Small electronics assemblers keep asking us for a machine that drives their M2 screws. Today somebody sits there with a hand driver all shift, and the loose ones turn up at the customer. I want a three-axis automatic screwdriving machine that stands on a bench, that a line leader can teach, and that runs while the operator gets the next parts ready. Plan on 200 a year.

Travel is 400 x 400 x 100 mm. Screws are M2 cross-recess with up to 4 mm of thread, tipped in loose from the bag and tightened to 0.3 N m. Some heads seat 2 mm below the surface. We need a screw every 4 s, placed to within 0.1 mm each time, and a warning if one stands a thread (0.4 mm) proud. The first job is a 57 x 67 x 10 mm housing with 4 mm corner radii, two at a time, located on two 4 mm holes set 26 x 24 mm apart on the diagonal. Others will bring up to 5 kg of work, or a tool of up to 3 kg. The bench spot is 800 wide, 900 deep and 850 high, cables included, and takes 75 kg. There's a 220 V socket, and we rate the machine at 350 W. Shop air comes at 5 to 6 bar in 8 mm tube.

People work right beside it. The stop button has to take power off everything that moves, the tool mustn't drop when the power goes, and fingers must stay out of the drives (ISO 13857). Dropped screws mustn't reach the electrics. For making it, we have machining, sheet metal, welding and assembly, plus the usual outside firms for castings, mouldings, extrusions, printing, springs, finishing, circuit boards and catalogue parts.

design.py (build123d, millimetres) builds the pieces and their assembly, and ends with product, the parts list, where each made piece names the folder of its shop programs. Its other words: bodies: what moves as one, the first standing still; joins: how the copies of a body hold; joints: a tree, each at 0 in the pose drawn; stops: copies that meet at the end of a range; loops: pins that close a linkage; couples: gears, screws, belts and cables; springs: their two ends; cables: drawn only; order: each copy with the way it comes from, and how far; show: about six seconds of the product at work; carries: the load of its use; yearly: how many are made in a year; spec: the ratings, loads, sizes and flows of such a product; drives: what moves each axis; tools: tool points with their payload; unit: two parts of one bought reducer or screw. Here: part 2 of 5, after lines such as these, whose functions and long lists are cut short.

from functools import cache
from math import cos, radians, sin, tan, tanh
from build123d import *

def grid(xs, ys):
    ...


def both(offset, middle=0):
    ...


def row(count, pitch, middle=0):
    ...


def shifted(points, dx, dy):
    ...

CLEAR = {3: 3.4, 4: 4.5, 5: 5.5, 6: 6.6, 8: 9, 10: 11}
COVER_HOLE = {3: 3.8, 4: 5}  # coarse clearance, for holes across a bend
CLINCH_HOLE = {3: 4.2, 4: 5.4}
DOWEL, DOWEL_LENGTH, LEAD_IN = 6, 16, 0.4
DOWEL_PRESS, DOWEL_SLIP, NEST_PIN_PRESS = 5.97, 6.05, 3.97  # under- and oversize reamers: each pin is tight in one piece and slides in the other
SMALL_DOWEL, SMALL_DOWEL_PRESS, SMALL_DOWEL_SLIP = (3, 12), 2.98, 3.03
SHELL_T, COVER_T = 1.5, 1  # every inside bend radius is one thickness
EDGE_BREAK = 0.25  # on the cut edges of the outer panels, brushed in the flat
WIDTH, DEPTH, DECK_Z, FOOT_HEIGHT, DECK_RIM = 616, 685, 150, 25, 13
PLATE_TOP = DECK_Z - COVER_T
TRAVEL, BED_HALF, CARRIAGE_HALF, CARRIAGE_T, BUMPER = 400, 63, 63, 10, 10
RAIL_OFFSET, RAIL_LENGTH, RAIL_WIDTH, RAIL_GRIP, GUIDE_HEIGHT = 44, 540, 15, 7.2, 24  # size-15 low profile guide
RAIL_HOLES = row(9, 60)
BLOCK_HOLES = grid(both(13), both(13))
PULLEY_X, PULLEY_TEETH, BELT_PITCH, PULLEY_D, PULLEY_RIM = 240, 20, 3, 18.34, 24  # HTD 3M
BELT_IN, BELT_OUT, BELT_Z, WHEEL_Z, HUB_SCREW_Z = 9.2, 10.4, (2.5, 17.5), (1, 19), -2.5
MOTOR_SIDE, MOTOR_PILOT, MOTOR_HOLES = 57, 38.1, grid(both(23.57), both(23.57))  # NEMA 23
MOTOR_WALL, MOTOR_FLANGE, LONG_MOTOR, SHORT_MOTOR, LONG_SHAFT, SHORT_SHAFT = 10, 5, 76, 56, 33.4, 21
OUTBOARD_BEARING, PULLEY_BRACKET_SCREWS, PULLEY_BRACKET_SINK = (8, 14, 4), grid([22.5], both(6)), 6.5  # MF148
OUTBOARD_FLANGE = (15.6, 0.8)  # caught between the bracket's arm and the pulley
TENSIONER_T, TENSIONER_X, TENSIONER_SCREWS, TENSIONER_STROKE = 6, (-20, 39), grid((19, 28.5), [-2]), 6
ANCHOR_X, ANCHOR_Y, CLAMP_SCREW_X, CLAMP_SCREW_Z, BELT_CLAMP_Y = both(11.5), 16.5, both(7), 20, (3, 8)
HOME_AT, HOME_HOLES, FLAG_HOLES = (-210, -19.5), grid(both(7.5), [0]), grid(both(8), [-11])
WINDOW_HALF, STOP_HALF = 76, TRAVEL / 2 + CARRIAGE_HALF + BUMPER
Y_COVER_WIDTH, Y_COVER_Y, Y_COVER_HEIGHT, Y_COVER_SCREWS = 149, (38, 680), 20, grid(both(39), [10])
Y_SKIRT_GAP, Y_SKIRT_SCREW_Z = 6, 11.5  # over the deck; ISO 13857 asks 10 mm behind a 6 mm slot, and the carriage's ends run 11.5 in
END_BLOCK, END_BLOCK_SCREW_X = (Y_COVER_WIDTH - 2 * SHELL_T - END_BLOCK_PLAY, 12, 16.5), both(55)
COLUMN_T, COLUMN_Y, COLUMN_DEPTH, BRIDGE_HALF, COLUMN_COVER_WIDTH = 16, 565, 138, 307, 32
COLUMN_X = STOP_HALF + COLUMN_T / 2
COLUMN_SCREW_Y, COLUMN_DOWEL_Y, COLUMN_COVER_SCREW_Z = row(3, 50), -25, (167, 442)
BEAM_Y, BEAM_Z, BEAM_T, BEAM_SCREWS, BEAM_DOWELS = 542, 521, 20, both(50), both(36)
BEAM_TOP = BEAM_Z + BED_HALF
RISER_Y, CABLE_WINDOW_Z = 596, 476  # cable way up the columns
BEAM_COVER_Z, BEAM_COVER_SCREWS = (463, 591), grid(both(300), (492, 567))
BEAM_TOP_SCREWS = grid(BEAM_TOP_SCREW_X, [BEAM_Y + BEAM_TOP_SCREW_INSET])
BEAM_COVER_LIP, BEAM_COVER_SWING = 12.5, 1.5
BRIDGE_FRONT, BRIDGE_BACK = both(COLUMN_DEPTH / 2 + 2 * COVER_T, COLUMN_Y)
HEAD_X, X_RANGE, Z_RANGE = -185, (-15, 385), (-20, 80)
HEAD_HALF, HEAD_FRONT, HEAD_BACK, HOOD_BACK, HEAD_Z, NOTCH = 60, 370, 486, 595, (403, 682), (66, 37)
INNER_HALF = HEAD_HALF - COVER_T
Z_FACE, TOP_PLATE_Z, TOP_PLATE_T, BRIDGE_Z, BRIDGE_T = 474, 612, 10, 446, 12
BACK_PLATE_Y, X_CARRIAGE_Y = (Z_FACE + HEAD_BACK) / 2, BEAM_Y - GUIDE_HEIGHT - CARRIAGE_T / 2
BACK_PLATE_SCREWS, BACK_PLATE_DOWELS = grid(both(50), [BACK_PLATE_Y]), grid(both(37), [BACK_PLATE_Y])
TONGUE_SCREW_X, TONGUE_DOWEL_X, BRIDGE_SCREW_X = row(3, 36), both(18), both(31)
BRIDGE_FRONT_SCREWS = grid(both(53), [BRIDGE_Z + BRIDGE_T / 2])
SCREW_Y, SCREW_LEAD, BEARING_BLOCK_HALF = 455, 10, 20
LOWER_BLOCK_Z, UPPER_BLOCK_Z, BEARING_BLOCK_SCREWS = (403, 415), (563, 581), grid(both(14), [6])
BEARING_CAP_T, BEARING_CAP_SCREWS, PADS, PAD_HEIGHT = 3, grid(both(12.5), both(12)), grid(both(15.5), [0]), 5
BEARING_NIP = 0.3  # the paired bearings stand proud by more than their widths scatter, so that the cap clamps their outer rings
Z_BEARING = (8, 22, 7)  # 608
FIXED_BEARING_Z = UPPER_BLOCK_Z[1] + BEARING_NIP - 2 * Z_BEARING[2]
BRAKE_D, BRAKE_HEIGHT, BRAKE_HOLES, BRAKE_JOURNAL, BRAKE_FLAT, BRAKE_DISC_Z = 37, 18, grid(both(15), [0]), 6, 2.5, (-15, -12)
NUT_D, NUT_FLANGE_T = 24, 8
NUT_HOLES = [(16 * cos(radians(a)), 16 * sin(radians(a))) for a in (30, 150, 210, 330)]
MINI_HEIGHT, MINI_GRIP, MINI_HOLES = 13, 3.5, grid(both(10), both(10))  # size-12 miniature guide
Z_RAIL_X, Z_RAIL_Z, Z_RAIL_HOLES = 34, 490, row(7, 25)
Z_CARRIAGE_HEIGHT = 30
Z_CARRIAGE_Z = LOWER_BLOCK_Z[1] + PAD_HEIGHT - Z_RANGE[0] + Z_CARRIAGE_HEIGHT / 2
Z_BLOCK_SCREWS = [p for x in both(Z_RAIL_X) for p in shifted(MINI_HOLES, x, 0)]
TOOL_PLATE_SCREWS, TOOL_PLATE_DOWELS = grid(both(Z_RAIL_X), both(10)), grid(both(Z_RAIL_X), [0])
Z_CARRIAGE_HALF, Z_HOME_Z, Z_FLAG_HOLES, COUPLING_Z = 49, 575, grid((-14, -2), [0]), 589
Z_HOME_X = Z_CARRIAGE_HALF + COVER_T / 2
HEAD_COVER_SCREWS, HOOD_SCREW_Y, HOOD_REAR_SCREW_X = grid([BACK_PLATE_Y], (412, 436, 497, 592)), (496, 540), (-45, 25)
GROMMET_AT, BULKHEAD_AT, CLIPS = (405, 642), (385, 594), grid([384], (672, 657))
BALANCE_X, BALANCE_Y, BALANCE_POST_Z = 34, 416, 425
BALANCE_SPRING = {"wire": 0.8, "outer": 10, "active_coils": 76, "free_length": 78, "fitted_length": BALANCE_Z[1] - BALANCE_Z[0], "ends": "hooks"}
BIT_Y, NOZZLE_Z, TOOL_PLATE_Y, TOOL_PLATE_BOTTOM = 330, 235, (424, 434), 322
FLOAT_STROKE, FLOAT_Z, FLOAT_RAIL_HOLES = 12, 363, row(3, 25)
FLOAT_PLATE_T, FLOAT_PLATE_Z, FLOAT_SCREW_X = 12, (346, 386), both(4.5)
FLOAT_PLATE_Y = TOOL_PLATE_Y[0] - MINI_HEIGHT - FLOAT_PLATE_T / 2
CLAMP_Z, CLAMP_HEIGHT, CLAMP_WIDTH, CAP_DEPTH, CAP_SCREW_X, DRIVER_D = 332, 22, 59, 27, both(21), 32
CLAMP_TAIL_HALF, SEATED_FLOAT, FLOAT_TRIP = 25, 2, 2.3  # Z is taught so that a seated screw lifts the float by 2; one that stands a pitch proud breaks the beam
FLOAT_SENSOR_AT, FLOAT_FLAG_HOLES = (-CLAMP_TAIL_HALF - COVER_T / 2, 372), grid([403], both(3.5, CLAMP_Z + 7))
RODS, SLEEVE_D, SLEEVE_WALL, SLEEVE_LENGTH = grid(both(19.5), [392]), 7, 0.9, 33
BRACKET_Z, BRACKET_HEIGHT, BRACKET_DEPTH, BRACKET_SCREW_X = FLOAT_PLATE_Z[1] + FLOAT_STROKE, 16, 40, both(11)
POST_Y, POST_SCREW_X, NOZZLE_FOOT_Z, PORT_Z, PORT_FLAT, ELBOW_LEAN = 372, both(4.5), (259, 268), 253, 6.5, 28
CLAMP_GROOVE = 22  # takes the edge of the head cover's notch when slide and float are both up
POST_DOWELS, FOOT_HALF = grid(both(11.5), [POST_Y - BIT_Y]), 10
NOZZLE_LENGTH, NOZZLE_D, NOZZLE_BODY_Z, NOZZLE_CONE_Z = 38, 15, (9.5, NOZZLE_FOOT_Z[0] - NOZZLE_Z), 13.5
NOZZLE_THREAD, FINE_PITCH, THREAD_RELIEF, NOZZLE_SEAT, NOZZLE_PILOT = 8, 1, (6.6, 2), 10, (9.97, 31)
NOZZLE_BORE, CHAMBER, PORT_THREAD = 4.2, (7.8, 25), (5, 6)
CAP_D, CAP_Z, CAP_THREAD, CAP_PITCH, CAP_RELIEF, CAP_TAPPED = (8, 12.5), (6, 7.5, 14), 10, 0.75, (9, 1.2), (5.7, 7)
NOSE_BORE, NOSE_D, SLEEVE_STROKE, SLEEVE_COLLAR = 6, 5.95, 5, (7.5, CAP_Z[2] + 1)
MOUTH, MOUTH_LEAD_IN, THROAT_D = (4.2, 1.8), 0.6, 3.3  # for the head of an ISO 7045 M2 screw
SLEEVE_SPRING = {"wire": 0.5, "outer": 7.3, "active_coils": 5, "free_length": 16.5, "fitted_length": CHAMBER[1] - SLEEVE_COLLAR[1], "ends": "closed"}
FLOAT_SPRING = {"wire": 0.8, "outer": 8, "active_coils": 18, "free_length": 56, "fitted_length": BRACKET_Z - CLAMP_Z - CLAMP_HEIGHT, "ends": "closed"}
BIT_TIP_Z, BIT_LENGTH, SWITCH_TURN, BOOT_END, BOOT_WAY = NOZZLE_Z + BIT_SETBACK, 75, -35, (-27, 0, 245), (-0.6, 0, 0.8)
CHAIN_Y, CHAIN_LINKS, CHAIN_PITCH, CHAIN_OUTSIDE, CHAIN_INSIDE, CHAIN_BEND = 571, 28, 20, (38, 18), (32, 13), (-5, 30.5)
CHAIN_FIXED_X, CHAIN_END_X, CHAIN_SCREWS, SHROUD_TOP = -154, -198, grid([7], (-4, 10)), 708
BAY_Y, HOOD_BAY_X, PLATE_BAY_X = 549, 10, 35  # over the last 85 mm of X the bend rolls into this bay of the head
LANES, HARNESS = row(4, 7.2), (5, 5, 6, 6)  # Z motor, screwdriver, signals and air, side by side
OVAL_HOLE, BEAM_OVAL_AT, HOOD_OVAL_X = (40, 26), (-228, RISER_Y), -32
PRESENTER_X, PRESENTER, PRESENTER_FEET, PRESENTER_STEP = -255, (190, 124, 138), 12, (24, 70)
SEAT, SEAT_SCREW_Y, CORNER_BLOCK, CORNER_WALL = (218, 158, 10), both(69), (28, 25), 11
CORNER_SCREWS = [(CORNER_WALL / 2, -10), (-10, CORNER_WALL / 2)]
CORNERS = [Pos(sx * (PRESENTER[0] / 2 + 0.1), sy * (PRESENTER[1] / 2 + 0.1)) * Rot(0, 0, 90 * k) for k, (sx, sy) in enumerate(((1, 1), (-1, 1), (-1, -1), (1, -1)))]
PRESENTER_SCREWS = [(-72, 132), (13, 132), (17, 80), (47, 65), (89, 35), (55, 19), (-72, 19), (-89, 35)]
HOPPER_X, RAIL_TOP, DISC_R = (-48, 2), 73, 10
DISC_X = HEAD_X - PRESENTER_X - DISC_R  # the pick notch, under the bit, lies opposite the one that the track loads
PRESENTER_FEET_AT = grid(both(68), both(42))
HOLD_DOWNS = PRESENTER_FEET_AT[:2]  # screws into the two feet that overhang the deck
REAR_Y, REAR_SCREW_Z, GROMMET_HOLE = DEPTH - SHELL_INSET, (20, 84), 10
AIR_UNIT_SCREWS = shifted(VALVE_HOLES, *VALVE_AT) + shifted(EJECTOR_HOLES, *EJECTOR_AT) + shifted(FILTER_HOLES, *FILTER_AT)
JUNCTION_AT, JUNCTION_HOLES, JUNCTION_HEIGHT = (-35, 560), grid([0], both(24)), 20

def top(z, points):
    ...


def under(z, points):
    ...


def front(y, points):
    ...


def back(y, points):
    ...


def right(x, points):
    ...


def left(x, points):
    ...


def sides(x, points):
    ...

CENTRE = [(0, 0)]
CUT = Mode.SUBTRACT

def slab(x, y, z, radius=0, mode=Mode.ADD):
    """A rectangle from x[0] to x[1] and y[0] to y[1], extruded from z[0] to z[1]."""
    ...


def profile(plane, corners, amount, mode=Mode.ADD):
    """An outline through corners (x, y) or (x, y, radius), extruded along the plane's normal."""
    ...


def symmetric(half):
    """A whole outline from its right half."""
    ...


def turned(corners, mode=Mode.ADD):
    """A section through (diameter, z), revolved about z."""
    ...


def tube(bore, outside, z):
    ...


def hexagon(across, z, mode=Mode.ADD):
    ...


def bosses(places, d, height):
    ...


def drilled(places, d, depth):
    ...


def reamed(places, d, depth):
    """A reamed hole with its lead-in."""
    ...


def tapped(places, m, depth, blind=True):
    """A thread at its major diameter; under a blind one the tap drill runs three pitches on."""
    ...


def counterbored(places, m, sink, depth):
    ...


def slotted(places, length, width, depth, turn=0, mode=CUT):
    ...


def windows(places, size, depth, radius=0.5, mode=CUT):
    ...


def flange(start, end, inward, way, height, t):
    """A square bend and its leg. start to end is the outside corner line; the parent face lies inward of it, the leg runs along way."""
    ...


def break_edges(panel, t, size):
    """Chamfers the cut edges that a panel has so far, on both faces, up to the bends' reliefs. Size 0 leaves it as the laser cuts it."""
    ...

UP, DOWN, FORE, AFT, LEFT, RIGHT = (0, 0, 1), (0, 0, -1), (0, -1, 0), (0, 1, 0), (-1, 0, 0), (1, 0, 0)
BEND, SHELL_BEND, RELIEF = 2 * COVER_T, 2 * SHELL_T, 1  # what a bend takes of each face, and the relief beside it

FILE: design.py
def make_cover_end_block():
    length, width, height = END_BLOCK
    with BuildPart() as block:
        slab(both(length / 2), both(width / 2), (0, height))
        counterbored(top(height, grid(END_BLOCK_SCREW_X, [0])), 4, 5.5, height)
        tapped(front(-width / 2, Y_COVER_SCREWS), 4, width, blind=False)
        tapped(sides(length / 2, [(0, Y_SKIRT_SCREW_Z)]), 3, 7.5)
    return block.part


# ================================================================ bridge, made
def make_column():
    beam = (BEAM_Y + BEAM_T / 2 - COLUMN_Y, BEAM_Z - PLATE_TOP)
    cover_screws = grid([0], [z - PLATE_TOP for z in COLUMN_COVER_SCREW_Z])
    with BuildPart() as column:
        slab(both(COLUMN_T / 2), both(COLUMN_DEPTH / 2), (0, BEAM_TOP - PLATE_TOP))
        slotted(right(COLUMN_T / 2, [(RISER_Y - COLUMN_Y, CABLE_WINDOW_Z - PLATE_TOP)]), 54, 26, COLUMN_T, 90)
        drilled(right(COLUMN_T / 2, shifted(grid([0], BEAM_SCREWS), *beam)), CLEAR[8], COLUMN_T)
        reamed(sides(COLUMN_T / 2, shifted(grid([0], BEAM_DOWELS), *beam)), DOWEL_SLIP, COLUMN_T)
        tapped(under(0, grid([0], COLUMN_SCREW_Y)), 8, 15)
        reamed(under(0, [(0, COLUMN_DOWEL_Y)]), DOWEL_PRESS, 9)
        drilled(right(COLUMN_T / 2, [(BEAM_Y + TENSIONER_T / 2 - COLUMN_Y, beam[1])]), CLEAR[8], COLUMN_T)  # for the head and key of the X jack screw
        tapped(front(-COLUMN_DEPTH / 2, cover_screws) + back(COLUMN_DEPTH / 2, cover_screws), 3, 6)
    return column.part


def make_column_cover(edge_break=EDGE_BREAK):
    t, y, height = COVER_T, COLUMN_DEPTH / 2 + COVER_T, BEAM_TOP - DECK_Z - 1.5
    screws = grid([COLUMN_X - BRIDGE_HALF], [z - DECK_Z for z in COLUMN_COVER_SCREW_Z])
    nuts = [(x - BRIDGE_HALF, z - DECK_Z) for x, z in BEAM_COVER_SCREWS if x > 0]
    with BuildPart() as cover:
        slab((-t, 0), both(y - BEND), (0, height))
        for side in (-1, 1):
            flange((0, side * y, 0), (0, side * y, height), (0, -side, 0), LEFT, COLUMN_COVER_WIDTH, t)
        break_edges(cover, t, edge_break)
        drilled(front(-y, screws) + back(y, screws), COVER_HOLE[3], t)
        drilled(front(-y, nuts) + back(y, nuts), CLINCH_HOLE[3], t)
    return cover.part


def make_beam_front_cover(edge_break=EDGE_BREAK):  # with its right end swung forward it slides out from behind the head
    t, height = SHELL_T, BEAM_COVER_Z[1] - BEAM_COVER_Z[0]
    with BuildPart() as cover:
        slab(both(BRIDGE_HALF), (0, t), (SHELL_BEND, height - SHELL_BEND))
        flange((-BRIDGE_HALF, 0, height), (BRIDGE_HALF, 0, height), DOWN, AFT, BEAM_COVER_LIP, t)
        flange((1 - STOP_HALF, 0, 0), (STOP_HALF - 1, 0, 0), UP, AFT, BEAM_COVER_LIP, t)
        break_edges(cover, t, edge_break)
        drilled(front(0, shifted(BEAM_COVER_SCREWS, 0, -BEAM_COVER_Z[0])), COVER_HOLE[3], t)
    return cover.part


def make_beam_top_cover(edge_break=EDGE_BREAK):  # carries the chain, and stays on for service; origin over the columns' middle
    t, rear, slot = COVER_T, COLUMN_DEPTH / 2, X_CARRIAGE_Y + CARRIAGE_T / 2 + 2 - COLUMN_Y
    with BuildPart() as cover:
        slab(both(BRIDGE_HALF), (slot, rear - BEND), (-t, 0))
        flange((1 - STOP_HALF, rear, 0), (STOP_HALF - 1, rear, 0), FORE, DOWN, 12, t)
        for side in (-1, 1):  # ears close the tops of the columns
            slab((side * (STOP_HALF - 5), side * BRIDGE_HALF), (2 - rear, slot), (-t, 0))
        break_edges(cover, t, edge_break)
        drilled(top(0, shifted(BEAM_TOP_SCREWS, 0, -COLUMN_Y)), COVER_HOLE[3], t)
        drilled(top(0, shifted(CHAIN_SCREWS, CHAIN_FIXED_X, CHAIN_Y - COLUMN_Y)), CLINCH_HOLE[3], t)
        slotted(top(0, shifted([BEAM_OVAL_AT], 0, -COLUMN_Y)), *OVAL_HOLE, t, 90)
    return cover.part


def make_beam_rear_cover(edge_break=EDGE_BREAK):  # opens on the X motor and the harness; origin at the lower rear edge
    t, height = COVER_T, BEAM_TOP + COVER_T - BEAM_COVER_Z[0]
    with BuildPart() as cover:
        slab(both(BRIDGE_HALF), (-t, 0), (BEND, height))
        flange((1 - STOP_HALF, 0, 0), (STOP_HALF - 1, 0, 0), UP, FORE, BRIDGE_BACK - BEAM_Y - BEAM_T - 1, t)
        break_edges(cover, t, edge_break)
        drilled(back(0, shifted(BEAM_COVER_SCREWS, 0, -BEAM_COVER_Z[0])), COVER_HOLE[3], t)
    return cover.part


# ================================================================ head, made
def make_z_back_plate():  # two ribs locate the bearing blocks between them and the rails outside; origin on the rail face
    z0, t = HEAD_Z[0], HEAD_BACK - Z_FACE
    height = TOP_PLATE_Z - z0
    with BuildPart() as plate:
        slab(both(INNER_HALF), (0, t), (0, height))
        for side in (-1, 1):
            slab((side * BEARING_BLOCK_HALF, side * (Z_RAIL_X - 6)), (-1.5, 0), (0, height))
        tapped(front(0, shifted(grid(both(Z_RAIL_X), Z_RAIL_HOLES), 0, Z_RAIL_Z - z0)), 3, 7)
        tapped(front(0, [(Z_HOME_X, Z_HOME_Z + along - z0) for along, _ in HOME_HOLES]), 3, 7)
        for z, _ in (LOWER_BLOCK_Z, UPPER_BLOCK_Z):
            counterbored(back(t, shifted(BEARING_BLOCK_SCREWS, 0, z - z0)), 5, 5.5, t)
        counterbored(front(0, shifted(BRIDGE_FRONT_SCREWS, 0, -z0)), 4, 4.5, t)
        drilled(front(0, grid(ANCHOR_X, [BEAM_Z + ANCHOR_Y - z0])), CLEAR[8], t)  # a key reaches the X belt anchor's screws here
        tapped(top(height, shifted(BACK_PLATE_SCREWS, 0, -Z_FACE)), 5, 10)
        reamed(top(height, shifted(BACK_PLATE_DOWELS, 0, -Z_FACE)), DOWEL_PRESS, 9)
        tapped(sides(INNER_HALF, shifted(HEAD_COVER_SCREWS, -Z_FACE, -z0)), 3, 6)
    return plate.part


def make_head_top_plate():  # Z motor mount and upper bridge to the X carriage; origin on the screw's axis
    t, x = TOP_PLATE_T, INNER_HALF
    near, bay, far = (y - SCREW_Y for y in (TOOL_PLATE_Y[0], BAY_Y, HOOD_BACK))
    with BuildPart() as plate:
        profile(Plane.XY, [(-x, near, 2), (x, near, 2), (x, bay, 2), (PLATE_BAY_X, bay, 7), (PLATE_BAY_X, far, 2), (-x, far, 2)], t)
        reamed(top(t, CENTRE), MOTOR_PILOT, t)
        tapped(top(t, MOTOR_HOLES), 4, t, blind=False)
        counterbored(top(t, shifted(BACK_PLATE_SCREWS + grid(TONGUE_SCREW_X, [X_CARRIAGE_Y]), 0, -SCREW_Y)), 5, 5.5, t)
        for hole, slot in (BACK_PLATE_DOWELS, grid(TONGUE_DOWEL_X, [X_CARRIAGE_Y])):
            reamed(top(t, shifted([hole], 0, -SCREW_Y)), DOWEL_SLIP, t)
            slotted(top(t, shifted([slot], 0, -SCREW_Y)), DOWEL_SLIP + 2, DOWEL_SLIP, t)
        tapped(top(t, shifted(AIR_UNIT_SCREWS + shifted(JUNCTION_HOLES, *JUNCTION_AT), 0, -SCREW_Y)), 3, t, blind=False)
        tapped(sides(INNER_HALF, shifted(grid(HOOD_SCREW_Y, [t / 2]), -SCREW_Y, 0)) + back(HOOD_BACK - SCREW_Y, grid(HOOD_REAR_SCREW_X, [t / 2])), 3, 6)
        tapped(front(TOOL_PLATE_Y[0] - SCREW_Y, grid(both(BALANCE_X), [t / 2])), 4, 8)
    return plate.part


def make_lower_bridge():  # passes under the beam's front cover; fitted last, its clearance holes take up the stack
    with BuildPart() as bridge:
        slab(both(INNER_HALF - 1), (0, X_CARRIAGE_Y + 7 - HEAD_BACK), (0, BRIDGE_T))
        counterbored(under(0, grid(BRIDGE_SCREW_X, [X_CARRIAGE_Y - HEAD_BACK])), 5, 5.5, BRIDGE_T)
        tapped(front(0, shifted(BRIDGE_FRONT_SCREWS, 0, -BRIDGE_Z)), 4, 10)
    return bridge.part


def bearing_block(height):
    """A block 0.1 narrower than the back plate's channel, about the screw's axis."""
    slab(both(BEARING_BLOCK_HALF - 0.05), (-17, Z_FACE - SCREW_Y), (0, height))
    drilled(top(height, CENTRE), 16, height)
    tapped(back(Z_FACE - SCREW_Y, BEARING_BLOCK_SCREWS), 5, 10)


def make_fixed_bearing_block():
    height = UPPER_BLOCK_Z[1] - UPPER_BLOCK_Z[0]
    with BuildPart() as block:
        bearing_block(height)
        reamed(top(height, CENTRE), Z_BEARING[1], 2 * Z_BEARING[2] - BEARING_NIP)
        tapped(top(height, BEARING_CAP_SCREWS), 3, 6)
    return block.part


def make_support_bearing_block():
    height = LOWER_BLOCK_Z[1] - LOWER_BLOCK_Z[0]
    with BuildPart() as block:
        bearing_block(height)
        reamed(top(height, CENTRE), Z_BEARING[1] - 0.01, Z_BEARING[2])  # N7
        tapped(under(0, BRAKE_HOLES), 3, 8)
    return block.part


def make_bearing_cap():
    with BuildPart() as cap:
        slab(both(17), both(16.5), (0, BEARING_CAP_T), 3)
        drilled(top(BEARING_CAP_T, CENTRE), 18, BEARING_CAP_T)
        drilled(top(BEARING_CAP_T, BEARING_CAP_SCREWS), CLEAR[3], BEARING_CAP_T)
    return cap.part


def make_z_carriage():  # joins the two guide blocks, the ball nut and the tool plate; origin on the screw's axis
    h, face, seat = Z_CARRIAGE_HEIGHT, TOOL_PLATE_Y[1] - SCREW_Y, Z_FACE - MINI_HEIGHT - SCREW_Y
    with BuildPart() as carriage:
        profile(Plane.XY.offset(-h / 2), symmetric([(Z_CARRIAGE_HALF, face), (Z_CARRIAGE_HALF, seat), (19, seat), (19, 16)]), h)
        reamed(top(h / 2, CENTRE), NUT_D, h)
        tapped(top(h / 2, NUT_HOLES), 4, 9.5)
        counterbored(front(face, Z_BLOCK_SCREWS), 3, 5, seat - face)
        tapped(front(face, TOOL_PLATE_SCREWS), 5, 10)
        reamed(front(face, TOOL_PLATE_DOWELS), DOWEL_PRESS, 9)
        tapped(right(Z_CARRIAGE_HALF, Z_FLAG_HOLES), 3, 6)
    return carriage.part


def make_z_flag():
    with BuildPart() as flag:
        profile(Plane.YZ, [(-19, -6, 2), (3, -6, 2), (3, 28, 1), (12.5, 28, 1), (12.5, 44, 1), (-5, 44, 2), (-19, 10, 2)], COVER_T)
        drilled(right(COVER_T, Z_FLAG_HOLES), CLEAR[3], COVER_T)
    return flag.part


def make_head_cover(edge_break=EDGE_BREAK):  # origin at the lower front edge
    t, height, depth = COVER_T, HEAD_Z[1] - HEAD_Z[0], HEAD_BACK - HEAD_FRONT
    here = lambda points: shifted(points, -HEAD_FRONT, -HEAD_Z[0])
    with BuildPart() as cover:
        profile(Plane.XZ.offset(-t), symmetric([(NOTCH[0] / 2, NOTCH[1], 1), (NOTCH[0] / 2, 0, 1), (HEAD_HALF - BEND, 0), (HEAD_HALF - BEND, height - BEND)]), t)
        flange((BEND + RELIEF - HEAD_HALF, 0, height), (HEAD_HALF - BEND - RELIEF, 0, height), DOWN, AFT, depth, t)
        slab(both(INNER_HALF - 0.5), (BEND + RELIEF, depth), (height - t, height))
        for side in (-1, 1):
            flange((side * HEAD_HALF, 0, 0), (side * HEAD_HALF, 0, height - BEND - RELIEF), (-side, 0, 0), AFT, depth, t)
            slab((side * INNER_HALF, side * HEAD_HALF), (BEND + RELIEF, depth), (height - BEND - RELIEF, height))
        break_edges(cover, t, edge_break)
        drilled(sides(HEAD_HALF, here(HEAD_COVER_SCREWS)), COVER_HOLE[3], t)
        drilled(left(-HEAD_HALF, here(CLIPS)), CLINCH_HOLE[3], t)
        drilled(left(-HEAD_HALF, here([GROMMET_AT])), GROMMET_HOLE, t)
        drilled(left(-HEAD_HALF, here([BULKHEAD_AT])), 12.3, t)
    return cover.part


def make_head_hood(edge_break=EDGE_BREAK):  # origin at the lower front edge
    t, height, x = COVER_T, HEAD_Z[1] - TOP_PLATE_Z, HEAD_HALF - BEND
    near, bay, far = 0.5, BAY_Y - HEAD_BACK, HOOD_BACK - HEAD_BACK - 0.5
    with BuildPart() as hood:
        profile(Plane.XY.offset(height - t), [(-x, near), (x, near), (x, bay), (HOOD_BAY_X, bay, 2), (HOOD_BAY_X, far, 2), (-x, far)], t)
        for side, end in ((-1, far), (1, bay)):
            flange((side * HEAD_HALF, near, height), (side * HEAD_HALF, end, height), (-side, 0, 0), DOWN, height, t)
        break_edges(hood, t, edge_break)
        drilled(sides(HEAD_HALF, shifted(grid(HOOD_SCREW_Y, [TOP_PLATE_T / 2]), -HEAD_BACK, 0)), COVER_HOLE[3], t)
        drilled(top(height, shifted(CHAIN_SCREWS, CHAIN_END_X - HEAD_X, CHAIN_Y - HEAD_BACK)), CLINCH_HOLE[3], t)
        slotted(top(height, [(HOOD_OVAL_X, CHAIN_Y - HEAD_BACK)]), *OVAL_HOLE, t, 90)
    return hood.part


def make_chain_shroud(edge_break=EDGE_BREAK):  # closes the hood's back and covers the chain's end; origin at the lower rear edge
    t, height, depth = COVER_T, SHROUD_TOP - TOP_PLATE_Z, 54
    with BuildPart() as shroud:
        slab(both(HEAD_HALF), (BEND - depth, -BEND), (height - t, height))
        flange((-HEAD_HALF, 0, height), (HEAD_HALF, 0, height), FORE, DOWN, height, t)
        flange((-HEAD_HALF, -depth, height), (HEAD_HALF, -depth, height), AFT, DOWN, SHROUD_TOP - HEAD_Z[1] - 0.7, t)
        break_edges(shroud, t, edge_break)
        drilled(back(0, grid(HOOD_REAR_SCREW_X, [TOP_PLATE_T / 2])), COVER_HOLE[3], t)
    return shroud.part


# ================================================================ tool slide, made
def make_tool_plate():  # origin at the lower edge of its front face
    t, z0 = TOOL_PLATE_Y[1] - TOOL_PLATE_Y[0], TOOL_PLATE_BOTTOM
    height = Z_CARRIAGE_Z + 18 - z0
    with BuildPart() as plate:
        profile(Plane.XZ.offset(-t), [(15, 0), (25, 9), (25, 44, 6), (44, 63), (44, height), (-44, height), (-44, 86), (-36, 72, 6), (-36, 36), (-25, 24, 6), (-25, 9), (-15, 0)], t)
        drilled(front(0, grid([28], (60, 79))), 12.5, t)
        counterbored(front(0, shifted(TOOL_PLATE_SCREWS, 0, Z_CARRIAGE_Z - z0)), 5, 5.5, t)
        reamed(front(0, shifted(TOOL_PLATE_DOWELS, 0, Z_CARRIAGE_Z - z0)), DOWEL_SLIP, t)
        tapped(front(0, shifted(grid([0], FLOAT_RAIL_HOLES), 0, FLOAT_Z - z0)), 3, t, blind=False)
        tapped(front(0, [(FLOAT_SENSOR_AT[0], FLOAT_SENSOR_AT[1] + along - z0) for along, _ in HOME_HOLES]), 3, t, blind=False)
        tapped(front(0, grid(BRACKET_SCREW_X, [BRACKET_Z + BRACKET_HEIGHT / 2 - z0]) + grid(both(BALANCE_X), [BALANCE_POST_Z - z0])), 4, t, blind=False)
    return plate.part


def make_spring_bracket():  # origin at its lower rear edge
    h, y = BRACKET_HEIGHT, TOOL_PLATE_Y[0]
    with BuildPart() as bracket:
        slab(both(26), (-BRACKET_DEPTH, 0), (0, h))
        counterbored(front(-BRACKET_DEPTH, grid(BRACKET_SCREW_X, [h / 2])), 4, 8, BRACKET_DEPTH)
        tapped(top(h, shifted(RODS, 0, -y)), 5, h, blind=False)
    return bracket.part


def make_float_plate():
    z0, z1 = FLOAT_PLATE_Z
    with BuildPart() as plate:
        slab(both(15), both(FLOAT_PLATE_T / 2), (0, z1 - z0))
        counterbored(front(-FLOAT_PLATE_T / 2, shifted(MINI_HOLES, 0, FLOAT_Z - z0)), 3, 3, FLOAT_PLATE_T)
        tapped(under(0, grid(FLOAT_SCREW_X, [0])), 4, 8)
    return plate.part


def make_driver_clamp():  # origin on the bit's axis; a 1 mm gap to the cap lets the two screws squeeze the driver
    h, half, step = CLAMP_HEIGHT, CLAMP_WIDTH / 2, FLOAT_PLATE_Y - FLOAT_PLATE_T / 2 - BIT_Y
    rear, ledge = step + FLOAT_PLATE_T - 0.5, FLOAT_PLATE_Z[0] - CLAMP_Z
    with BuildPart() as clamp:
        profile(Plane.XY, symmetric([(half, 0.5), (half, 22), (CLAMP_TAIL_HALF, 30, 9), (CLAMP_TAIL_HALF, rear, 2)]), h)
        drilled(top(h, CENTRE), DRIVER_D, h)
        slab(both(half), (step, rear), (ledge, h), mode=CUT)
        slab(both(half), both(CLAMP_GROOVE / 2, POST_Y - BIT_Y), (ledge, h), mode=CUT)
        tapped(front(0.5, grid(CAP_SCREW_X, [h / 2])), 5, 10)
        drilled(top(h, shifted(RODS, 0, -BIT_Y)), CLEAR[5], h)
        counterbored(top(ledge, grid(POST_SCREW_X, [POST_Y - BIT_Y])), 4, 4.5, ledge)
        reamed(under(0, POST_DOWELS), SMALL_DOWEL_SLIP, ledge)
        tapped(left(-CLAMP_TAIL_HALF, shifted(FLOAT_FLAG_HOLES, -BIT_Y, -CLAMP_Z)), 3, 6)
        drilled(top(ledge, grid(FLOAT_SCREW_X, [FLOAT_PLATE_Y - BIT_Y])), CLEAR[4], ledge)
    return clamp.part


def make_float_flag():  # stays in the sensor's beam from FLOAT_TRIP to the float's stop; origin at its lower screw
    y, z = FLOAT_FLAG_HOLES[0]
    reach, edge = TOOL_PLATE_Y[0] - 6.5 - y, FLOAT_SENSOR_AT[1] - FLOAT_TRIP - z
    with BuildPart() as flag:
        profile(Plane.YZ.offset(-COVER_T), [(-5, -3.5, 2), (5, -3.5, 2), (5, edge - 16, 2), (reach, edge - 16, 1), (reach, edge, 1), (-5, edge, 2)], COVER_T)
        drilled(right(0, shifted(FLOAT_FLAG_HOLES, -y, -z)), CLEAR[3], COVER_T)
    return flag.part


def make_clamp_cap():
    h = CLAMP_HEIGHT
    with BuildPart() as cap:
        profile(Plane.XY, symmetric([(CLAMP_WIDTH / 2, -CAP_DEPTH, 2), (CLAMP_WIDTH / 2, -0.5)]), h)
        drilled(top(h, CENTRE), DRIVER_D, h)
        counterbored(front(-CAP_DEPTH, grid(CAP_SCREW_X, [h / 2])), 5, 6, CAP_DEPTH)
        tapped(front(-CAP_DEPTH, [(0, h / 2)]), 3, CAP_DEPTH / 2, blind=False)
    return cap.part


def make_nozzle_bracket():  # origin on the bit's axis, under the foot
    foot, height, post = NOZZLE_FOOT_Z[1] - NOZZLE_FOOT_Z[0], CLAMP_Z - NOZZLE_FOOT_Z[0], both(5, POST_Y - BIT_Y)
    with BuildPart() as bracket:
        profile(Plane.YZ.offset(-15), [(-FOOT_HALF, 0), (post[1], 0), (post[1], height), (post[0], height), (post[0], foot, 6.5), (-FOOT_HALF, foot)], 30)
        profile(Plane.XY, symmetric([(FOOT_HALF, -FOOT_HALF, 7), (FOOT_HALF, 8, 6), (15, 20), (15, post[1])]), height, Mode.INTERSECT)
        slotted(back(post[1], [(0, 41)]), 42, 10, post[1] - post[0], 90)
        reamed(under(0, CENTRE), NOZZLE_SEAT, foot)
        tapped(front(-FOOT_HALF, [(0, foot / 2)]), 3, FOOT_HALF, blind=False)
        reamed(top(height, POST_DOWELS), SMALL_DOWEL_PRESS, 7)
        tapped(top(height, grid(POST_SCREW_X, [POST_Y - BIT_Y])), 4, 9)
    return bracket.part


def make_nozzle():  # a plain pilot centres it in the bracket; M8 x 1 above, M10 x 0.75 inside below
    (neck, width), (face, shoulder), (pilot, step), (chamber, roof), end = THREAD_RELIEF, NOZZLE_BODY_Z, NOZZLE_PILOT, CHAMBER, NOZZLE_LENGTH
    with BuildPart() as nozzle:
        turned([(chamber, face), (CAP_D[1], face), (NOZZLE_D, NOZZLE_CONE_Z), (NOZZLE_D, shoulder), (pilot, shoulder), (pilot, step - LEAD_IN), (pilot - 2 * LEAD_IN, step),
                (neck, step), (neck, step + width), (NOZZLE_THREAD, step + width), (NOZZLE_THREAD, end - (NOZZLE_THREAD - neck) / 2), (neck, end),
                (NOZZLE_BORE + 2 * LEAD_IN, end), (NOZZLE_BORE, end - LEAD_IN), (NOZZLE_BORE, roof), CHAMBER])
        drilled(under(face, CENTRE), CAP_THREAD, CAP_TAPPED[0])
        drilled(under(face, CENTRE), CAP_THREAD - CAP_PITCH, CAP_TAPPED[1])
        slab((-NOZZLE_D, -PORT_FLAT), both(NOZZLE_D), (0, end), mode=CUT)
        tapped(left(-PORT_FLAT, [(0, PORT_Z - NOZZLE_Z)]), *PORT_THREAD, blind=False)
    return nozzle.part


def make_nozzle_cap():  # guides the sleeve; unscrewed by its knurled rim, it frees sleeve, spring and bit, and the nozzle stays set
    (tip, rim), (low, cone, end), (neck, width), face = CAP_D, CAP_Z, CAP_RELIEF, NOZZLE_BODY_Z[0]
    with BuildPart() as cap:
        turned([(NOSE_BORE, low), (tip, low), (rim, cone), (rim, face), (neck, face), (neck, face + width), (CAP_THREAD, face + width),
                (CAP_THREAD, end - (CAP_THREAD - neck) / 2), (neck, end), (NOSE_BORE + 0.6, end), (NOSE_BORE, end - 0.3)])
    return cap.part


def make_nozzle_sleeve():  # holds the screw's head against its throat, then stays on the work while the bit drives on; origin at its mouth
    (mouth, seat), (collar, spring_seat), stop, end = MOUTH, SLEEVE_COLLAR, CAP_Z[2], CHAMBER[1] - SLEEVE_STROKE
    with BuildPart() as sleeve:
        turned([(mouth + 2 * MOUTH_LEAD_IN, 0), (NOSE_D, 0), (NOSE_D, stop), (collar, stop), SLEEVE_COLLAR, (NOSE_D, spring_seat), (NOSE_D, end - 0.2), (NOSE_D - 0.4, end),
                (THROAT_D, end), (THROAT_D, seat), MOUTH, (mouth, MOUTH_LEAD_IN)])
    return sleeve.part

def make_sleeve_spring():  # 2.6 N hold the sleeve out against 2.2 N of suction at most; pushed right in, it takes 4.7 N of the thrust
    with BuildPart() as spring:
        tube(SLEEVE_SPRING["outer"] - 2 * SLEEVE_SPRING["wire"], SLEEVE_SPRING["outer"], (0, SLEEVE_SPRING["fitted_length"]))
    return spring.part


def make_stop_sleeve():
    with BuildPart() as sleeve:
        tube(SLEEVE_D - 2 * SLEEVE_WALL, SLEEVE_D, (0, SLEEVE_LENGTH))
    return sleeve.part


def make_float_spring():
    with BuildPart() as spring:
        tube(FLOAT_SPRING["outer"] - 2 * FLOAT_SPRING["wire"], FLOAT_SPRING["outer"], (0, FLOAT_SPRING["fitted_length"]))
    return spring.part


def make_balance_spring():  # hooked over its posts; the pair takes 5 to 20 N of the slide's weight off motor and brake
    wire, outer, length = (BALANCE_SPRING[size] for size in ("wire", "outer", "fitted_length"))
    with BuildPart() as spring:
        tube(outer - 2 * wire, outer, (0, length))
        drilled(front(-outer, grid([0], (3.4, length - 3.4))), 6, 2 * outer)
    return spring.part


# ================================================================ presenter seat, made
def make_presenter_plate():  # two open slots set the pick point onto the bit's line
    length, width, t = SEAT
    with BuildPart() as plate:
        slab(both(length / 2), both(width / 2), (0, t), 2)
        slotted(top(t, grid([0], both(width / 2))), 32, 5.6, t, 90)
        tapped([corner * place for corner in CORNERS for place in top(t, CORNER_SCREWS)], 4, t, blind=False)
        counterbored(under(0, HOLD_DOWNS), 4, 4.5, t)
    return plate.part


def make_locating_block():  # origin in its inside corner
    leg, height = CORNER_BLOCK[0] - CORNER_WALL, CORNER_BLOCK[1]
    with BuildPart() as block:
        slab((-leg, CORNER_WALL), (-leg, CORNER_WALL), (0, height), 1.5)
        slab((-leg, 0), (-leg, 0), (0, height), mode=CUT)
        drilled(top(height, [(-3, -3)]), 9, height)  # relief for the presenter's corner
        counterbored(top(height, CORNER_SCREWS), 4, 7, height)
    return block.part


# ================================================================ standard parts
HEADS = {"ISO4762": {3: (5.5, 3, 2.5), 4: (7, 4, 3), 5: (8.5, 5, 4), 6: (10, 6, 5), 8: (13, 8, 6)},  # diameter, height, key
         "ISO7380": {3: (5.7, 1.65, 2), 4: (7.6, 2.2, 2.5)},
         "ISO7045": {2: (4, 1.6, 2), 3: (5.6, 2.4, 2.8), 4: (8, 3.1, 4.2)}}


@cache
def make_screw(name):
    standard, size = name.split(" M")
    m, length = map(int, size.split("x"))
    shank = [(0, -length), (0.76 * m, -length), (m, 0.12 * m - length), (m, 0)]
    with BuildPart() as screw:
        if standard == "ISO4026":
            turned(shank + [(0, 0)])
            hexagon(m / 2, (-2, 0), CUT)
        else:
            d, k, key = HEADS[standard][m]
            crown = {"ISO4762": [(d, 0.9 * k), (0.9 * d, k)], "ISO7380": [(d, 0.15 * k), (0.82 * d, 0.6 * k), (0.46 * d, k)], "ISO7045": [(d, 0.45 * k), (0.85 * d, 0.8 * k), (0.6 * d, k)]}
            turned(shank + [(d, 0)] + crown[standard] + [(0, k)])
            if standard == "ISO7045":
                slab(both(key / 2), both(m / 8), (0.4 * k, k), mode=CUT)
                slab(both(m / 8), both(key / 2), (0.4 * k, k), mode=CUT)
            else:
                hexagon(key, (0.45 * k, k), CUT)
    return screw.part


@cache
def make_dowel(d=DOWEL, length=DOWEL_LENGTH):
    with BuildPart() as pin:
        turned([(0, 0), (0.8 * d, 0), (d, d / 10), (d, length - d / 10), (0.8 * d, length), (0, length)])
    return pin.part


def make_nest_pin():  # the raised edges of its three grooves bite into the laminate
    with BuildPart() as pin:
        turned([(0, 0), (3.2, 0), (4, 0.4), (4, 15.6), (3.2, 16), (0, 16)])
        with BuildSketch():
            with PolarLocations(2, 3):
                Circle(0.3)
        extrude(amount=8, mode=CUT)
    return pin.part


def make_fan_nut():
    with BuildPart() as nut:
        hexagon(7, (0, 3.2))
        turned([(0, 3.2), (6.6, 3.2), (5.6, 5), (0, 5)])
        drilled(top(5, CENTRE), 4, 5)
    return nut.part


@cache
def make_nut(m, across, height):
    with BuildPart() as nut:
        hexagon(across, (0, height))
        drilled(top(height, CENTRE), m, height)
    return nut.part


@cache
def make_ring(bore, outside, width):
    """A washer, a standoff, a collar, or one ring of a ball bearing."""
    with BuildPart() as ring:
        tube(bore, outside, (0, width))
    return ring.part


@cache
def make_clinch_nut(m):
    d, height = {3: (6.3, 1.5), 4: (7.9, 2)}[m]
    with BuildPart() as nut:
        turned([(m, -0.9), (CLINCH_HOLE[m], -0.9), (CLINCH_HOLE[m], 0), (d, 0), (d, height), (m, height)])
    return nut.part


def make_earth_stud():
    with BuildPart() as stud:
        turned([(0, 0), (4, 0), (4, 11.5), (3.1, 12), (0, 12)])
    return stud.part


def make_earth_lug():
    with BuildPart() as lug:
        tube(4.3, 8, (0, 0.8))
        slab((3, 9), both(2), (0, 0.8))
        slab((9, 17), both(2.5), (0, 5), 1)
    return lug.part


def make_idler_clip():
    with BuildPart() as clip:
        tube(5, 11, (0, 0.7))
        slab((0, 6), both(2.05), (0, 0.7), mode=CUT)
    return clip.part


def make_foot():
    with BuildPart() as foot:
        turned([(0, 3), (50, 3), (50, 6), (46, 9.5), (34, 12.5), (16, 14), (10, 14), (10, 42), (8, 43), (0, 43)])
        hexagon(14, (13, 18))
    return foot.part


def make_foot_pad():
    with BuildPart() as pad:
        turned([(0, 0), (47, 0), (49, 1), (49, 3), (0, 3)])
    return pad.part


def make_bumper():  # two stop 9.7 kg from 600 mm/s, with the motor still pushing, in 3 mm; the belt clamps have 5.9 to the wheels
    with BuildPart() as bumper:
        turned([(0, -7), (4, -7), (4, 0), (10, 0), (10, BUMPER - 1), (8, BUMPER), (0, BUMPER)])
    return bumper.part


def make_z_bumper():
    with BuildPart() as pad:
        turned([(0, 0), (8, 0), (6.7, -PAD_HEIGHT), (0, -PAD_HEIGHT)])
    return pad.part


def make_spring_post():
    reach = TOOL_PLATE_Y[0] - BALANCE_Y
    with BuildPart() as post:
        turned([(0, -7), (4, -7), (4, reach + 5.5), (6, reach + 5.5), (6, reach + 7), (0, reach + 7)])
        hexagon(7, (0, 2.5))
    return post.part


@cache
def make_grommet(t, bore):
    with BuildPart() as grommet:
        turned([(bore, 2), (12, 2), (14, 0), (GROMMET_HOLE, 0), (GROMMET_HOLE, -t), (14, -t), (12, -t - 2), (bore, -t - 2)])
    return grommet.part


def make_oval_grommet():
    length, width = OVAL_HOLE
    with BuildPart() as grommet:
        slotted(top(1, CENTRE) + top(-COVER_T, CENTRE), length + 3, width + 3, 1, 90, Mode.ADD)
        slotted(top(0, CENTRE), length, width, COVER_T, 90, Mode.ADD)
        slotted(top(1, CENTRE), length - 3, width - 3, COVER_T + 2, 90)
    return grommet.part


def make_lead_plug():  # split, so that it closes round the Y home switch's lead; origin in the bed's underside
    with BuildPart() as plug:
        turned([(0, 2), (14, 2), (14, 0), (CLEAR[10], 0), (CLEAR[10], -5), (0, -5)])
        drilled(top(2, [(2, 0)]), 3, 7)
    return plug.part


def make_gland():
    with BuildPart() as gland:
        turned([(0, -8), (12, -8), (12, 5.5), (16.8, 5.5), (16.8, 16), (12, 22), (0, 22)])
        hexagon(15, (0, 3.5))
        drilled(top(22, CENTRE), 5, 30)
    return gland.part


# ================================================================ bought motion parts
def rail_section(play):
    return symmetric([(7.5 + play, 0), (7.5 + play, 5.5), (5.5 + play, 7), (7.5 + play, 9), (7.5 + play, 11.5), (6.5 + play, 12.5 + play)])


def mini_section(play):
    return symmetric([(6 + play, 0), (6 + play, 4.4), (5 + play, 5.4), (6 + play, 6.4), (6 + play, 8 + play)])


@cache
def make_rail():
    with BuildPart() as rail:
        profile(Plane.YZ.offset(-RAIL_LENGTH / 2), rail_section(0), RAIL_LENGTH)
        drilled(top(12.5, grid(RAIL_HOLES, [0])), 4.5, 12.5)
        drilled(top(12.5, grid(RAIL_HOLES, [0])), 7.5, 12.5 - RAIL_GRIP)
    return rail.part


@cache
def make_guide_block():
    with BuildPart() as block:
        slab(both(20), both(17), (4.5, GUIDE_HEIGHT))
        slab(both(28.4), both(16.5), (4.5, GUIDE_HEIGHT - 1), 1.5)  # end caps and wipers
        profile(Plane.YZ.offset(-30), rail_section(0.05), 60, CUT)
        drilled(top(GUIDE_HEIGHT, BLOCK_HOLES), 4, 6)
    return block.part


@cache
def make_mini_rail(count):
    holes, length = grid(row(count, 25), [0]), 25 * count - 5
    with BuildPart() as rail:
        profile(Plane.YZ.offset(-length / 2), mini_section(0), length)
        drilled(top(8, holes), 3.5, 8)
        drilled(top(8, holes), 6, 8 - MINI_GRIP)
    return rail.part


@cache
def make_mini_block():
    with BuildPart() as block:
        slab(both(16.2), both(13.5), (3, MINI_HEIGHT))
        slab(both(22.5), both(13), (3, MINI_HEIGHT - 0.6), 1)  # end caps and wipers
        profile(Plane.YZ.offset(-25), mini_section(0.05), 50, CUT)
        drilled(top(MINI_HEIGHT, MINI_HOLES), 3, 3.6)
    return block.part


@cache
def make_motor(length):
    """Origin in the mounting face, shaft toward +z; the lead plugs into a keyed socket toward -x."""
    with BuildPart() as motor:
        slab(both(MOTOR_SIDE / 2), both(MOTOR_SIDE / 2), (-length, 0), 5)
        windows(top(-MOTOR_FLANGE, grid(both(29), both(29))), (20, 20), length, 4.5)
        bosses(top(0, CENTRE), MOTOR_PILOT - 0.04, 1.6)
        slab((-MOTOR_SIDE / 2 - 4, 0), both(7), both(5, 8 - length))
        slab((-MOTOR_SIDE / 2 - 4, 0), both(2), (13 - length, 14.5 - length))
        drilled(top(0, MOTOR_HOLES), 4.6, MOTOR_FLANGE)
        turned([(0, 2), (8.1, 2), (8.1, -10), (35.6, -10), (35.6, 12 - length), (8.1, 12 - length), (8.1, 3 - length), (0, 3 - length)], CUT)
    return motor.part


@cache
def make_rotor(length, shaft):
    with BuildPart() as rotor:
        turned([(0, shaft), (7.2, shaft), (8, shaft - LEAD_IN), (8, -10.1), (35, -10.1), (35, 12.1 - length), (8, 12.1 - length), (8, 4 - length), (0, 4 - length)])
        slab((3.5, 5), both(4), (4, SHORT_SHAFT), mode=CUT)
    return rotor.part


def make_pulley():
    z0, z1 = WHEEL_Z
    with BuildPart() as pulley:
        turned([(8, -6), (18, -6), (18, z0), (PULLEY_RIM, z0), (PULLEY_RIM, z0 + 1), (PULLEY_D, z0 + 1), (PULLEY_D, z1 - 1), (PULLEY_RIM, z1 - 1), (PULLEY_RIM, z1), (8, z1)])
        with BuildSketch(Plane.XY.offset(z0 + 1)):
            with PolarLocations(PULLEY_D / 2 - 0.3, PULLEY_TEETH):
                Circle(0.95)
        extrude(amount=z1 - z0 - 2, mode=CUT)
        drilled(right(9, [(0, HUB_SCREW_Z)]) + back(9, [(0, HUB_SCREW_Z)]), 4, 6)
    return pulley.part


def make_pulley_bearing_outer():  # origin under its flange
    with BuildPart() as ring:
        tube(10.6, OUTBOARD_BEARING[1], (0, OUTBOARD_BEARING[2]))
        tube(OUTBOARD_BEARING[1], OUTBOARD_FLANGE[0], (0, OUTBOARD_FLANGE[1]))
    return ring.part


def make_belt():  # a cut length whose ends meet between the clamps; drawn closed and without its teeth
    with BuildPart() as belt:
        with BuildSketch(Plane.XY.offset(BELT_Z[0])):
            SlotCenterToCenter(2 * PULLEY_X, 2 * BELT_OUT)
            SlotCenterToCenter(2 * PULLEY_X, 2 * BELT_IN, mode=CUT)
        extrude(amount=BELT_Z[1] - BELT_Z[0])
    return belt.part


@cache
def make_home_switch():
    with BuildPart() as switch:
        slab(both(11), both(6.7), (0, 3), 1)
        slab(both(3), both(6.7), (3, 12))
        slab(both(3), both(3), (5, 12), mode=CUT)
        drilled(top(3, HOME_HOLES), CLEAR[3], 3)
    return switch.part


def make_ball_screw():  # origin at the shoulder under the fixed bearings; its ball track and the k5 of its lower journal are not drawn
    low, end, d = LOWER_BLOCK_Z[1] - FIXED_BEARING_Z, LOWER_BLOCK_Z[0] - BRAKE_HEIGHT + 1 - FIXED_BEARING_Z, BRAKE_JOURNAL - 0.03
    with BuildPart() as screw:
        turned([(0, end), (d - 2 * LEAD_IN, end), (d, end + LEAD_IN), (d, low - 10), (7, low - 10), (8, low - 9.5), (8, low), (12, low), (12, 0), (8, 0), (8, 21.5), (6, 21.5), (6, 32.5), (5.2, 33), (0, 33)])
        slab((BRAKE_FLAT - 0.02, d), both(d), (end, low - 14), mode=CUT)
    return screw.part


def make_z_brake():  # origin in its mounting face; coil, springs, armature and end plate are drawn as one
    low, high = BRAKE_DISC_Z
    with BuildPart() as brake:
        turned([(12, 0), (BRAKE_D, 0), (BRAKE_D, -BRAKE_HEIGHT), (12, -BRAKE_HEIGHT), (12, low - 0.1), (25, low - 0.1), (25, high + 0.1), (12, high + 0.1)])
        tube(12, 15.9, (0, 1.5))  # pilot
        drilled(top(0, BRAKE_HOLES), CLEAR[3], BRAKE_HEIGHT)
    return brake.part


def make_z_brake_disc():  # floats along the flat of the ball screw's journal
    with BuildPart() as disc:
        tube(BRAKE_JOURNAL, 24, BRAKE_DISC_Z)
        tube(BRAKE_JOURNAL, 10, (BRAKE_DISC_Z[1], -6))
        slab((BRAKE_FLAT, 4), both(2), (BRAKE_DISC_Z[0], -6))
    return disc.part


def make_ball_nut():  # origin under its flange
    with BuildPart() as nut:
        turned([(12.1, -29), (NUT_D - 0.03, -29), (NUT_D - 0.03, 0), (40, 0), (40, NUT_FLANGE_T), (12.1, NUT_FLANGE_T)])
        slab(both(21), both(15), (-30, 10), mode=Mode.INTERSECT)
        drilled(top(NUT_FLANGE_T, NUT_HOLES), CLEAR[4], NUT_FLANGE_T)
    return nut.part


def make_bearing_lock_nut():
    with BuildPart() as nut:
        bosses(top(0, CENTRE), 11.5, 3)
        hexagon(13, (3, 7))
        drilled(top(7, CENTRE), 8, 7)
    return nut.part


def make_coupling():
    with BuildPart() as coupling:
        turned([(6, 0), (25, 0), (25, 9), (16, 9), (16, 10), (25, 10), (25, 15), (16, 15), (16, 16), (25, 16), (25, 25), (8, 25), (8, 11.5), (6, 11.5)])
        for z in (0, 16):  # slit hubs with their clamp screws
            slab((0, 13), both(0.5), (z, z + 9), mode=CUT)
            drilled(front(-13, [(8, z + 4.5)]), 6, 8)
            bosses(front(5, [(8, z + 4.5)]), 3, 10)
            bosses(front(-5, [(8, z + 4.5)]), 5.5, 3)
    return coupling.part


def make_chain_link(socket=True, pin=True):  # origin in its socket, z toward the inside of the bend; an end bracket lacks one of the two and is open over its screws
    p, (y, z), (room_y, room_z) = CHAIN_PITCH, *([v / 2 for v in size] for size in (CHAIN_OUTSIDE, CHAIN_INSIDE))
    outer, inner = (z * tan(radians(abs(limit) / 2)) for limit in CHAIN_BEND)  # the end faces are the stops
    cheeks = lambda offset, x: front(-offset, [(x, 0)]) + back(offset, [(x, 0)])
    with BuildPart() as link:
        profile(Plane.XZ.offset(-y), [(outer, -z), (p - outer, -z), (p - outer, 0), (p - inner, z), (inner, z), (outer, 0)], 2 * y)
        slab((0, p), both(room_y), both(room_z), mode=CUT)
        for x in (0, p):
            slab(both(3.5, x), both(room_y), both(z), mode=CUT)
        if socket:
            drilled(cheeks(y - 1.4, 0), 12.4, 1.6)
            bosses(cheeks(y - 1.4, 0), 12, 1.4)
            drilled(cheeks(y, 0), 5.3, 1.4)
        if pin:
            drilled(cheeks(y, p), 12.4, 1.6)
            bosses(cheeks(room_y, p), 12, 1.4)
            bosses(cheeks(room_y, p), 5, 2.6)
        if not (socket and pin):
            mouth = z if pin else -z
            slab((0, p), both(room_y), (0, mouth), mode=CUT)
            drilled(top(z, [(x if pin else p - x, across) for x, across in CHAIN_SCREWS]), CLEAR[3], 2 * z)
            comb = both(2, 14 if pin else p - 14)  # grips each cable, for strain relief
            slab(comb, both(room_y), both(room_z))
            for lane, d in zip(LANES, HARNESS):
                slotted(right(comb[1], [(lane, mouth)]), 2 * z + d, d, 4)
    return link.part


# ================================================================ screwdriver, bought; origin on its axis, under the clamp
def make_driver_shell():
    with BuildPart() as shell:
        with BuildSketch(Plane.XZ):
            with BuildLine():
                Polyline((0, 145), (0, 142), (13.5, 142), (13.5, -2), (DRIVER_D / 2, -2), (DRIVER_D / 2, 80))
                Spline((DRIVER_D / 2, 80), (19, 108), tangents=((0, 1), (0, 1)))
                Line((19, 108), (19, 141))
                RadiusArc((19, 141), (15, 145), -4)
                Line((15, 145), (0, 145))
            make_face()
        revolve(axis=Axis.Z)
        slab(both(7.5), (-25, -15), (60, 115), mode=CUT)  # seat of the lever
        with Locations(Rot(0, 0, SWITCH_TURN) * Pos(21.5, 0, 128)):
            Box(10, 8, 24, mode=CUT)
    return shell.part


def make_driver_lever():
    with BuildPart() as lever:
        profile(Plane.XZ.offset(15), symmetric([(5.5, 61, 1.5), (5.5, 86), (7.4, 92, 3), (5.5, 98), (5.5, 114, 1.5)]), 9)
        profile(Plane.YZ.offset(-8), [(-15, 60), (-15, 115), (-21, 115), (-23, 92, 20), (-20, 60)], 16, Mode.INTERSECT)
    return lever.part


def make_driver_switch():
    with BuildPart() as switch:
        profile(Plane.XZ.offset(-3.9), [(16.5, 116.5), (20.5, 116.5), (19.5, 128), (22, 139.5), (16.5, 139.5)], 7.8)
    return switch.part


def make_driver_motor():
    with BuildPart() as motor:
        turned([(0, 58), (27, 58), (27, 112), (22, 112), (22, 122), (0, 122)])
    return motor.part


def make_driver_gear_case():  # with the fluted torque ring at its nose; its planetary stages and ball clutch are not drawn
    with BuildPart() as case:
        turned([(10.1, -34), (19, -34), (21, -33), (21, -12), (24, -11), (27, -4), (27, 58), (0, 58), (0, 54), (22.2, 54), (22.2, 24), (10.1, 24)])
        with BuildSketch(Plane.XY.offset(-34)):
            with PolarLocations(11, 14):
                Circle(1.1)
        extrude(amount=19, mode=CUT)
    return case.part


def make_driver_spindle():  # planet carrier, shaft and chuck for a 4 mm half-moon shank
    floor = BIT_TIP_Z + BIT_LENGTH - CLAMP_Z
    with BuildPart() as spindle:
        turned([(0, -41), (8, -41), (10, -39), (10, 24.1), (22, 24.1), (22, 53.9), (0, 53.9)])
        drilled(under(-41, CENTRE), 4, floor + 41)
        slab((1, 3), both(2), (floor - 6, floor))
    return spindle.part


def make_driver_boot():  # the lead's six-pin plug, with its ring nut and bend guard: the screwdriver unplugs here
    spine = [(0, 0, 153), (-1, 0, 183), (-10, 0, 215), BOOT_END]
    with BuildPart() as boot:
        with BuildLine() as path:
            Spline(*spine, tangents=(UP, BOOT_WAY))
        for along, d in ((0, 12.5), (0.25, 12), (0.5, 11), (0.75, 10), (1, 8.5)):
            with BuildSketch(Plane(path.line @ along, x_dir=AFT, z_dir=path.line % along)):
                Circle(d / 2)
        loft()
        turned([(0, 145), (15, 145), (18, 148), (18, 152), (14, 154), (0, 154)])
    return boot.part


def make_bit():  # PH0 point; origin at the point
    length = BIT_LENGTH
    with BuildPart() as bit:
        turned([(0, 0), (0.6, 0), (2.5, 2), (2.5, 23), (4, 25), (4, length - 11), (3.2, length - 10), (4, length - 9), (4, length), (0, length)])
        slab((1, 3), both(2), (length - 6, length), mode=CUT)
        windows(top(2.5, grid(both(1.25), both(1.25))), (2, 2), 2.5, 0.2)
    return bit.part


def make_nozzle_elbow():  # M5 to a 6 mm tube; origin in its sealing washer's face, thread toward -z
    socket = [Pos(0, 0, 11.5) * Rot(0, 90 - ELBOW_LEAN, 0)]
    with BuildPart() as elbow:
        turned([(0, -2.5), (5, -2.5), (5, 0), (7, 0), (7, 13.5), (0, 13.5)])
        hexagon(8, (0, 5))
        bosses([socket[0] * Pos(0, 0, -4.5)], 10, 17.5)
        drilled(under(-2.5, CENTRE), 2.5, 15)
        drilled([socket[0] * Pos(0, 0, 13)], 6, 14.5)
    return elbow.part


def make_bulkhead():  # push-in union for a 6 mm tube; origin in the panel's face
    with BuildPart() as union:
        turned([(6, -7), (12, -7), (12, 0), (17, 0), (17, 4), (14, 4), (14, 9), (16, 9), (16, 12), (6, 12), (6, 3), (4, 3), (4, 1), (6, 1)])
    return union.part


def make_hose_clip():  # origin in the panel's face
    jaw = [(3.4, 1.5), (3.4, 9), (5, 14), (5, 18), (3, 22), (4.6, 26), (3.7, 26.3), (2, 22), (4, 17.8), (4, 14.2), (2.4, 9.2), (2.4, 1.5)]
    with BuildPart() as clip:
        turned([(0, -5), (3, -5), (3, 0), (8, 0), (8, 1.5), (0, 1.5)])
        for side in (-1, 1):
            profile(Plane.XZ.offset(-2), [(side * x, z) for x, z in jaw], 4)
    return clip.part


# ================================================================ presenter and pendant, bought
def presenter_outline():
    x, z, (step_x, step_z) = PRESENTER[0] / 2, PRESENTER[2], PRESENTER_STEP
    return [(-x, PRESENTER_FEET), (x, PRESENTER_FEET), (x, step_z, 2), (step_x, step_z), (step_x, z, 6), (-x, z, 6)]


def make_presenter_body():
    y, z, floor = PRESENTER[1] / 2 - 2, PRESENTER[2], PRESENTER_STEP[1]
    with BuildPart() as body:
        profile(Plane.XZ.offset(-y), presenter_outline(), 2 * y)
        profile(Plane.YZ.offset(HOPPER_X[0]), symmetric([(10, 50), (54, 84), (54, z)]), HOPPER_X[1] - HOPPER_X[0], CUT)  # hopper
        slab((HOPPER_X[1], DISC_X - DISC_R - 2.5), both(4), (60, RAIL_TOP + 7), mode=CUT)  # the rail's way through the gate
        drilled(top(floor, [(DISC_X, 0)]), 6.1, 12)
        drilled(top(floor - 10, [(DISC_X, 0)]), 20.2, 20)
        drilled(front(-y, PRESENTER_SCREWS) + back(y, PRESENTER_SCREWS), 3, 5)
        slab((PRESENTER[0] / 2 - 1, PRESENTER[0] / 2), both(18), (40, floor), mode=CUT)
        slab((PRESENTER_STEP[0], PRESENTER_STEP[0] + 1), both(14), (RAIL_TOP + 7, RAIL_TOP + 44))  # passing plate, with its two screws
        bosses(right(PRESENTER_STEP[0] + 1, grid([0], (RAIL_TOP + 24, RAIL_TOP + 37))), 5.5, 2)
    return body.part


def make_presenter_base():
    with BuildPart() as base:
        slab(both(PRESENTER[0] / 2 - 4), both(PRESENTER[1] / 2 - 4), (PRESENTER_FEET - 2, PRESENTER_FEET), 2)
        bosses(top(0, PRESENTER_FEET_AT), 18, PRESENTER_FEET)
        drilled(under(0, PRESENTER_FEET_AT), 4, 10)  # M4 inserts
    return base.part


def make_presenter_side():
    with BuildPart() as plate:
        profile(Plane.XZ.offset(-1), presenter_outline(), 2)
        drilled(front(-1, PRESENTER_SCREWS + [(47, 56), (55, 28)]), CLEAR[3], 2)
    return plate.part


def make_presenter_lid():
    y, z = PRESENTER[1] / 2, PRESENTER[2]
    with BuildPart() as lid:
        slab((HOPPER_X[0] - 2, HOPPER_X[1] + 2), both(y - 3), (z, z + 1), 2)
        profile(Plane.YZ.offset(-37), [(3 - y, z), (3 - y, z + 1), (-y - 1, z + 1, 1), (-y - 1, z - 6), (-y, z - 6), (-y, z)], 23)
    return lid.part


def make_presenter_switch():
    with BuildPart() as switch:
        slab(both(6), both(9), (0, 1.5), 1)
        profile(Plane.YZ.offset(-4), [(-7, 1.5), (7, 1.5), (7, 5), (0, 2.5), (-7, 2.5)], 8)
    return switch.part


def make_presenter_rail():
    with BuildPart() as rail:
        slab((HOPPER_X[0], DISC_X - DISC_R - 2.5), both(3), (60, RAIL_TOP))
        slab((HOPPER_X[0], DISC_X), both(1.1), (63, RAIL_TOP), mode=CUT)
    return rail.part


def make_presenter_brush():
    with BuildPart() as brush:
        bosses(right(HOPPER_X[0], [(0, 112)]), 6, HOPPER_X[1] - HOPPER_X[0])
        slab((-36, -2), both(4), (90, 116), 1)
        slab((-33, -5), both(1.5), (RAIL_TOP + 2.2, 90))
    return brush.part
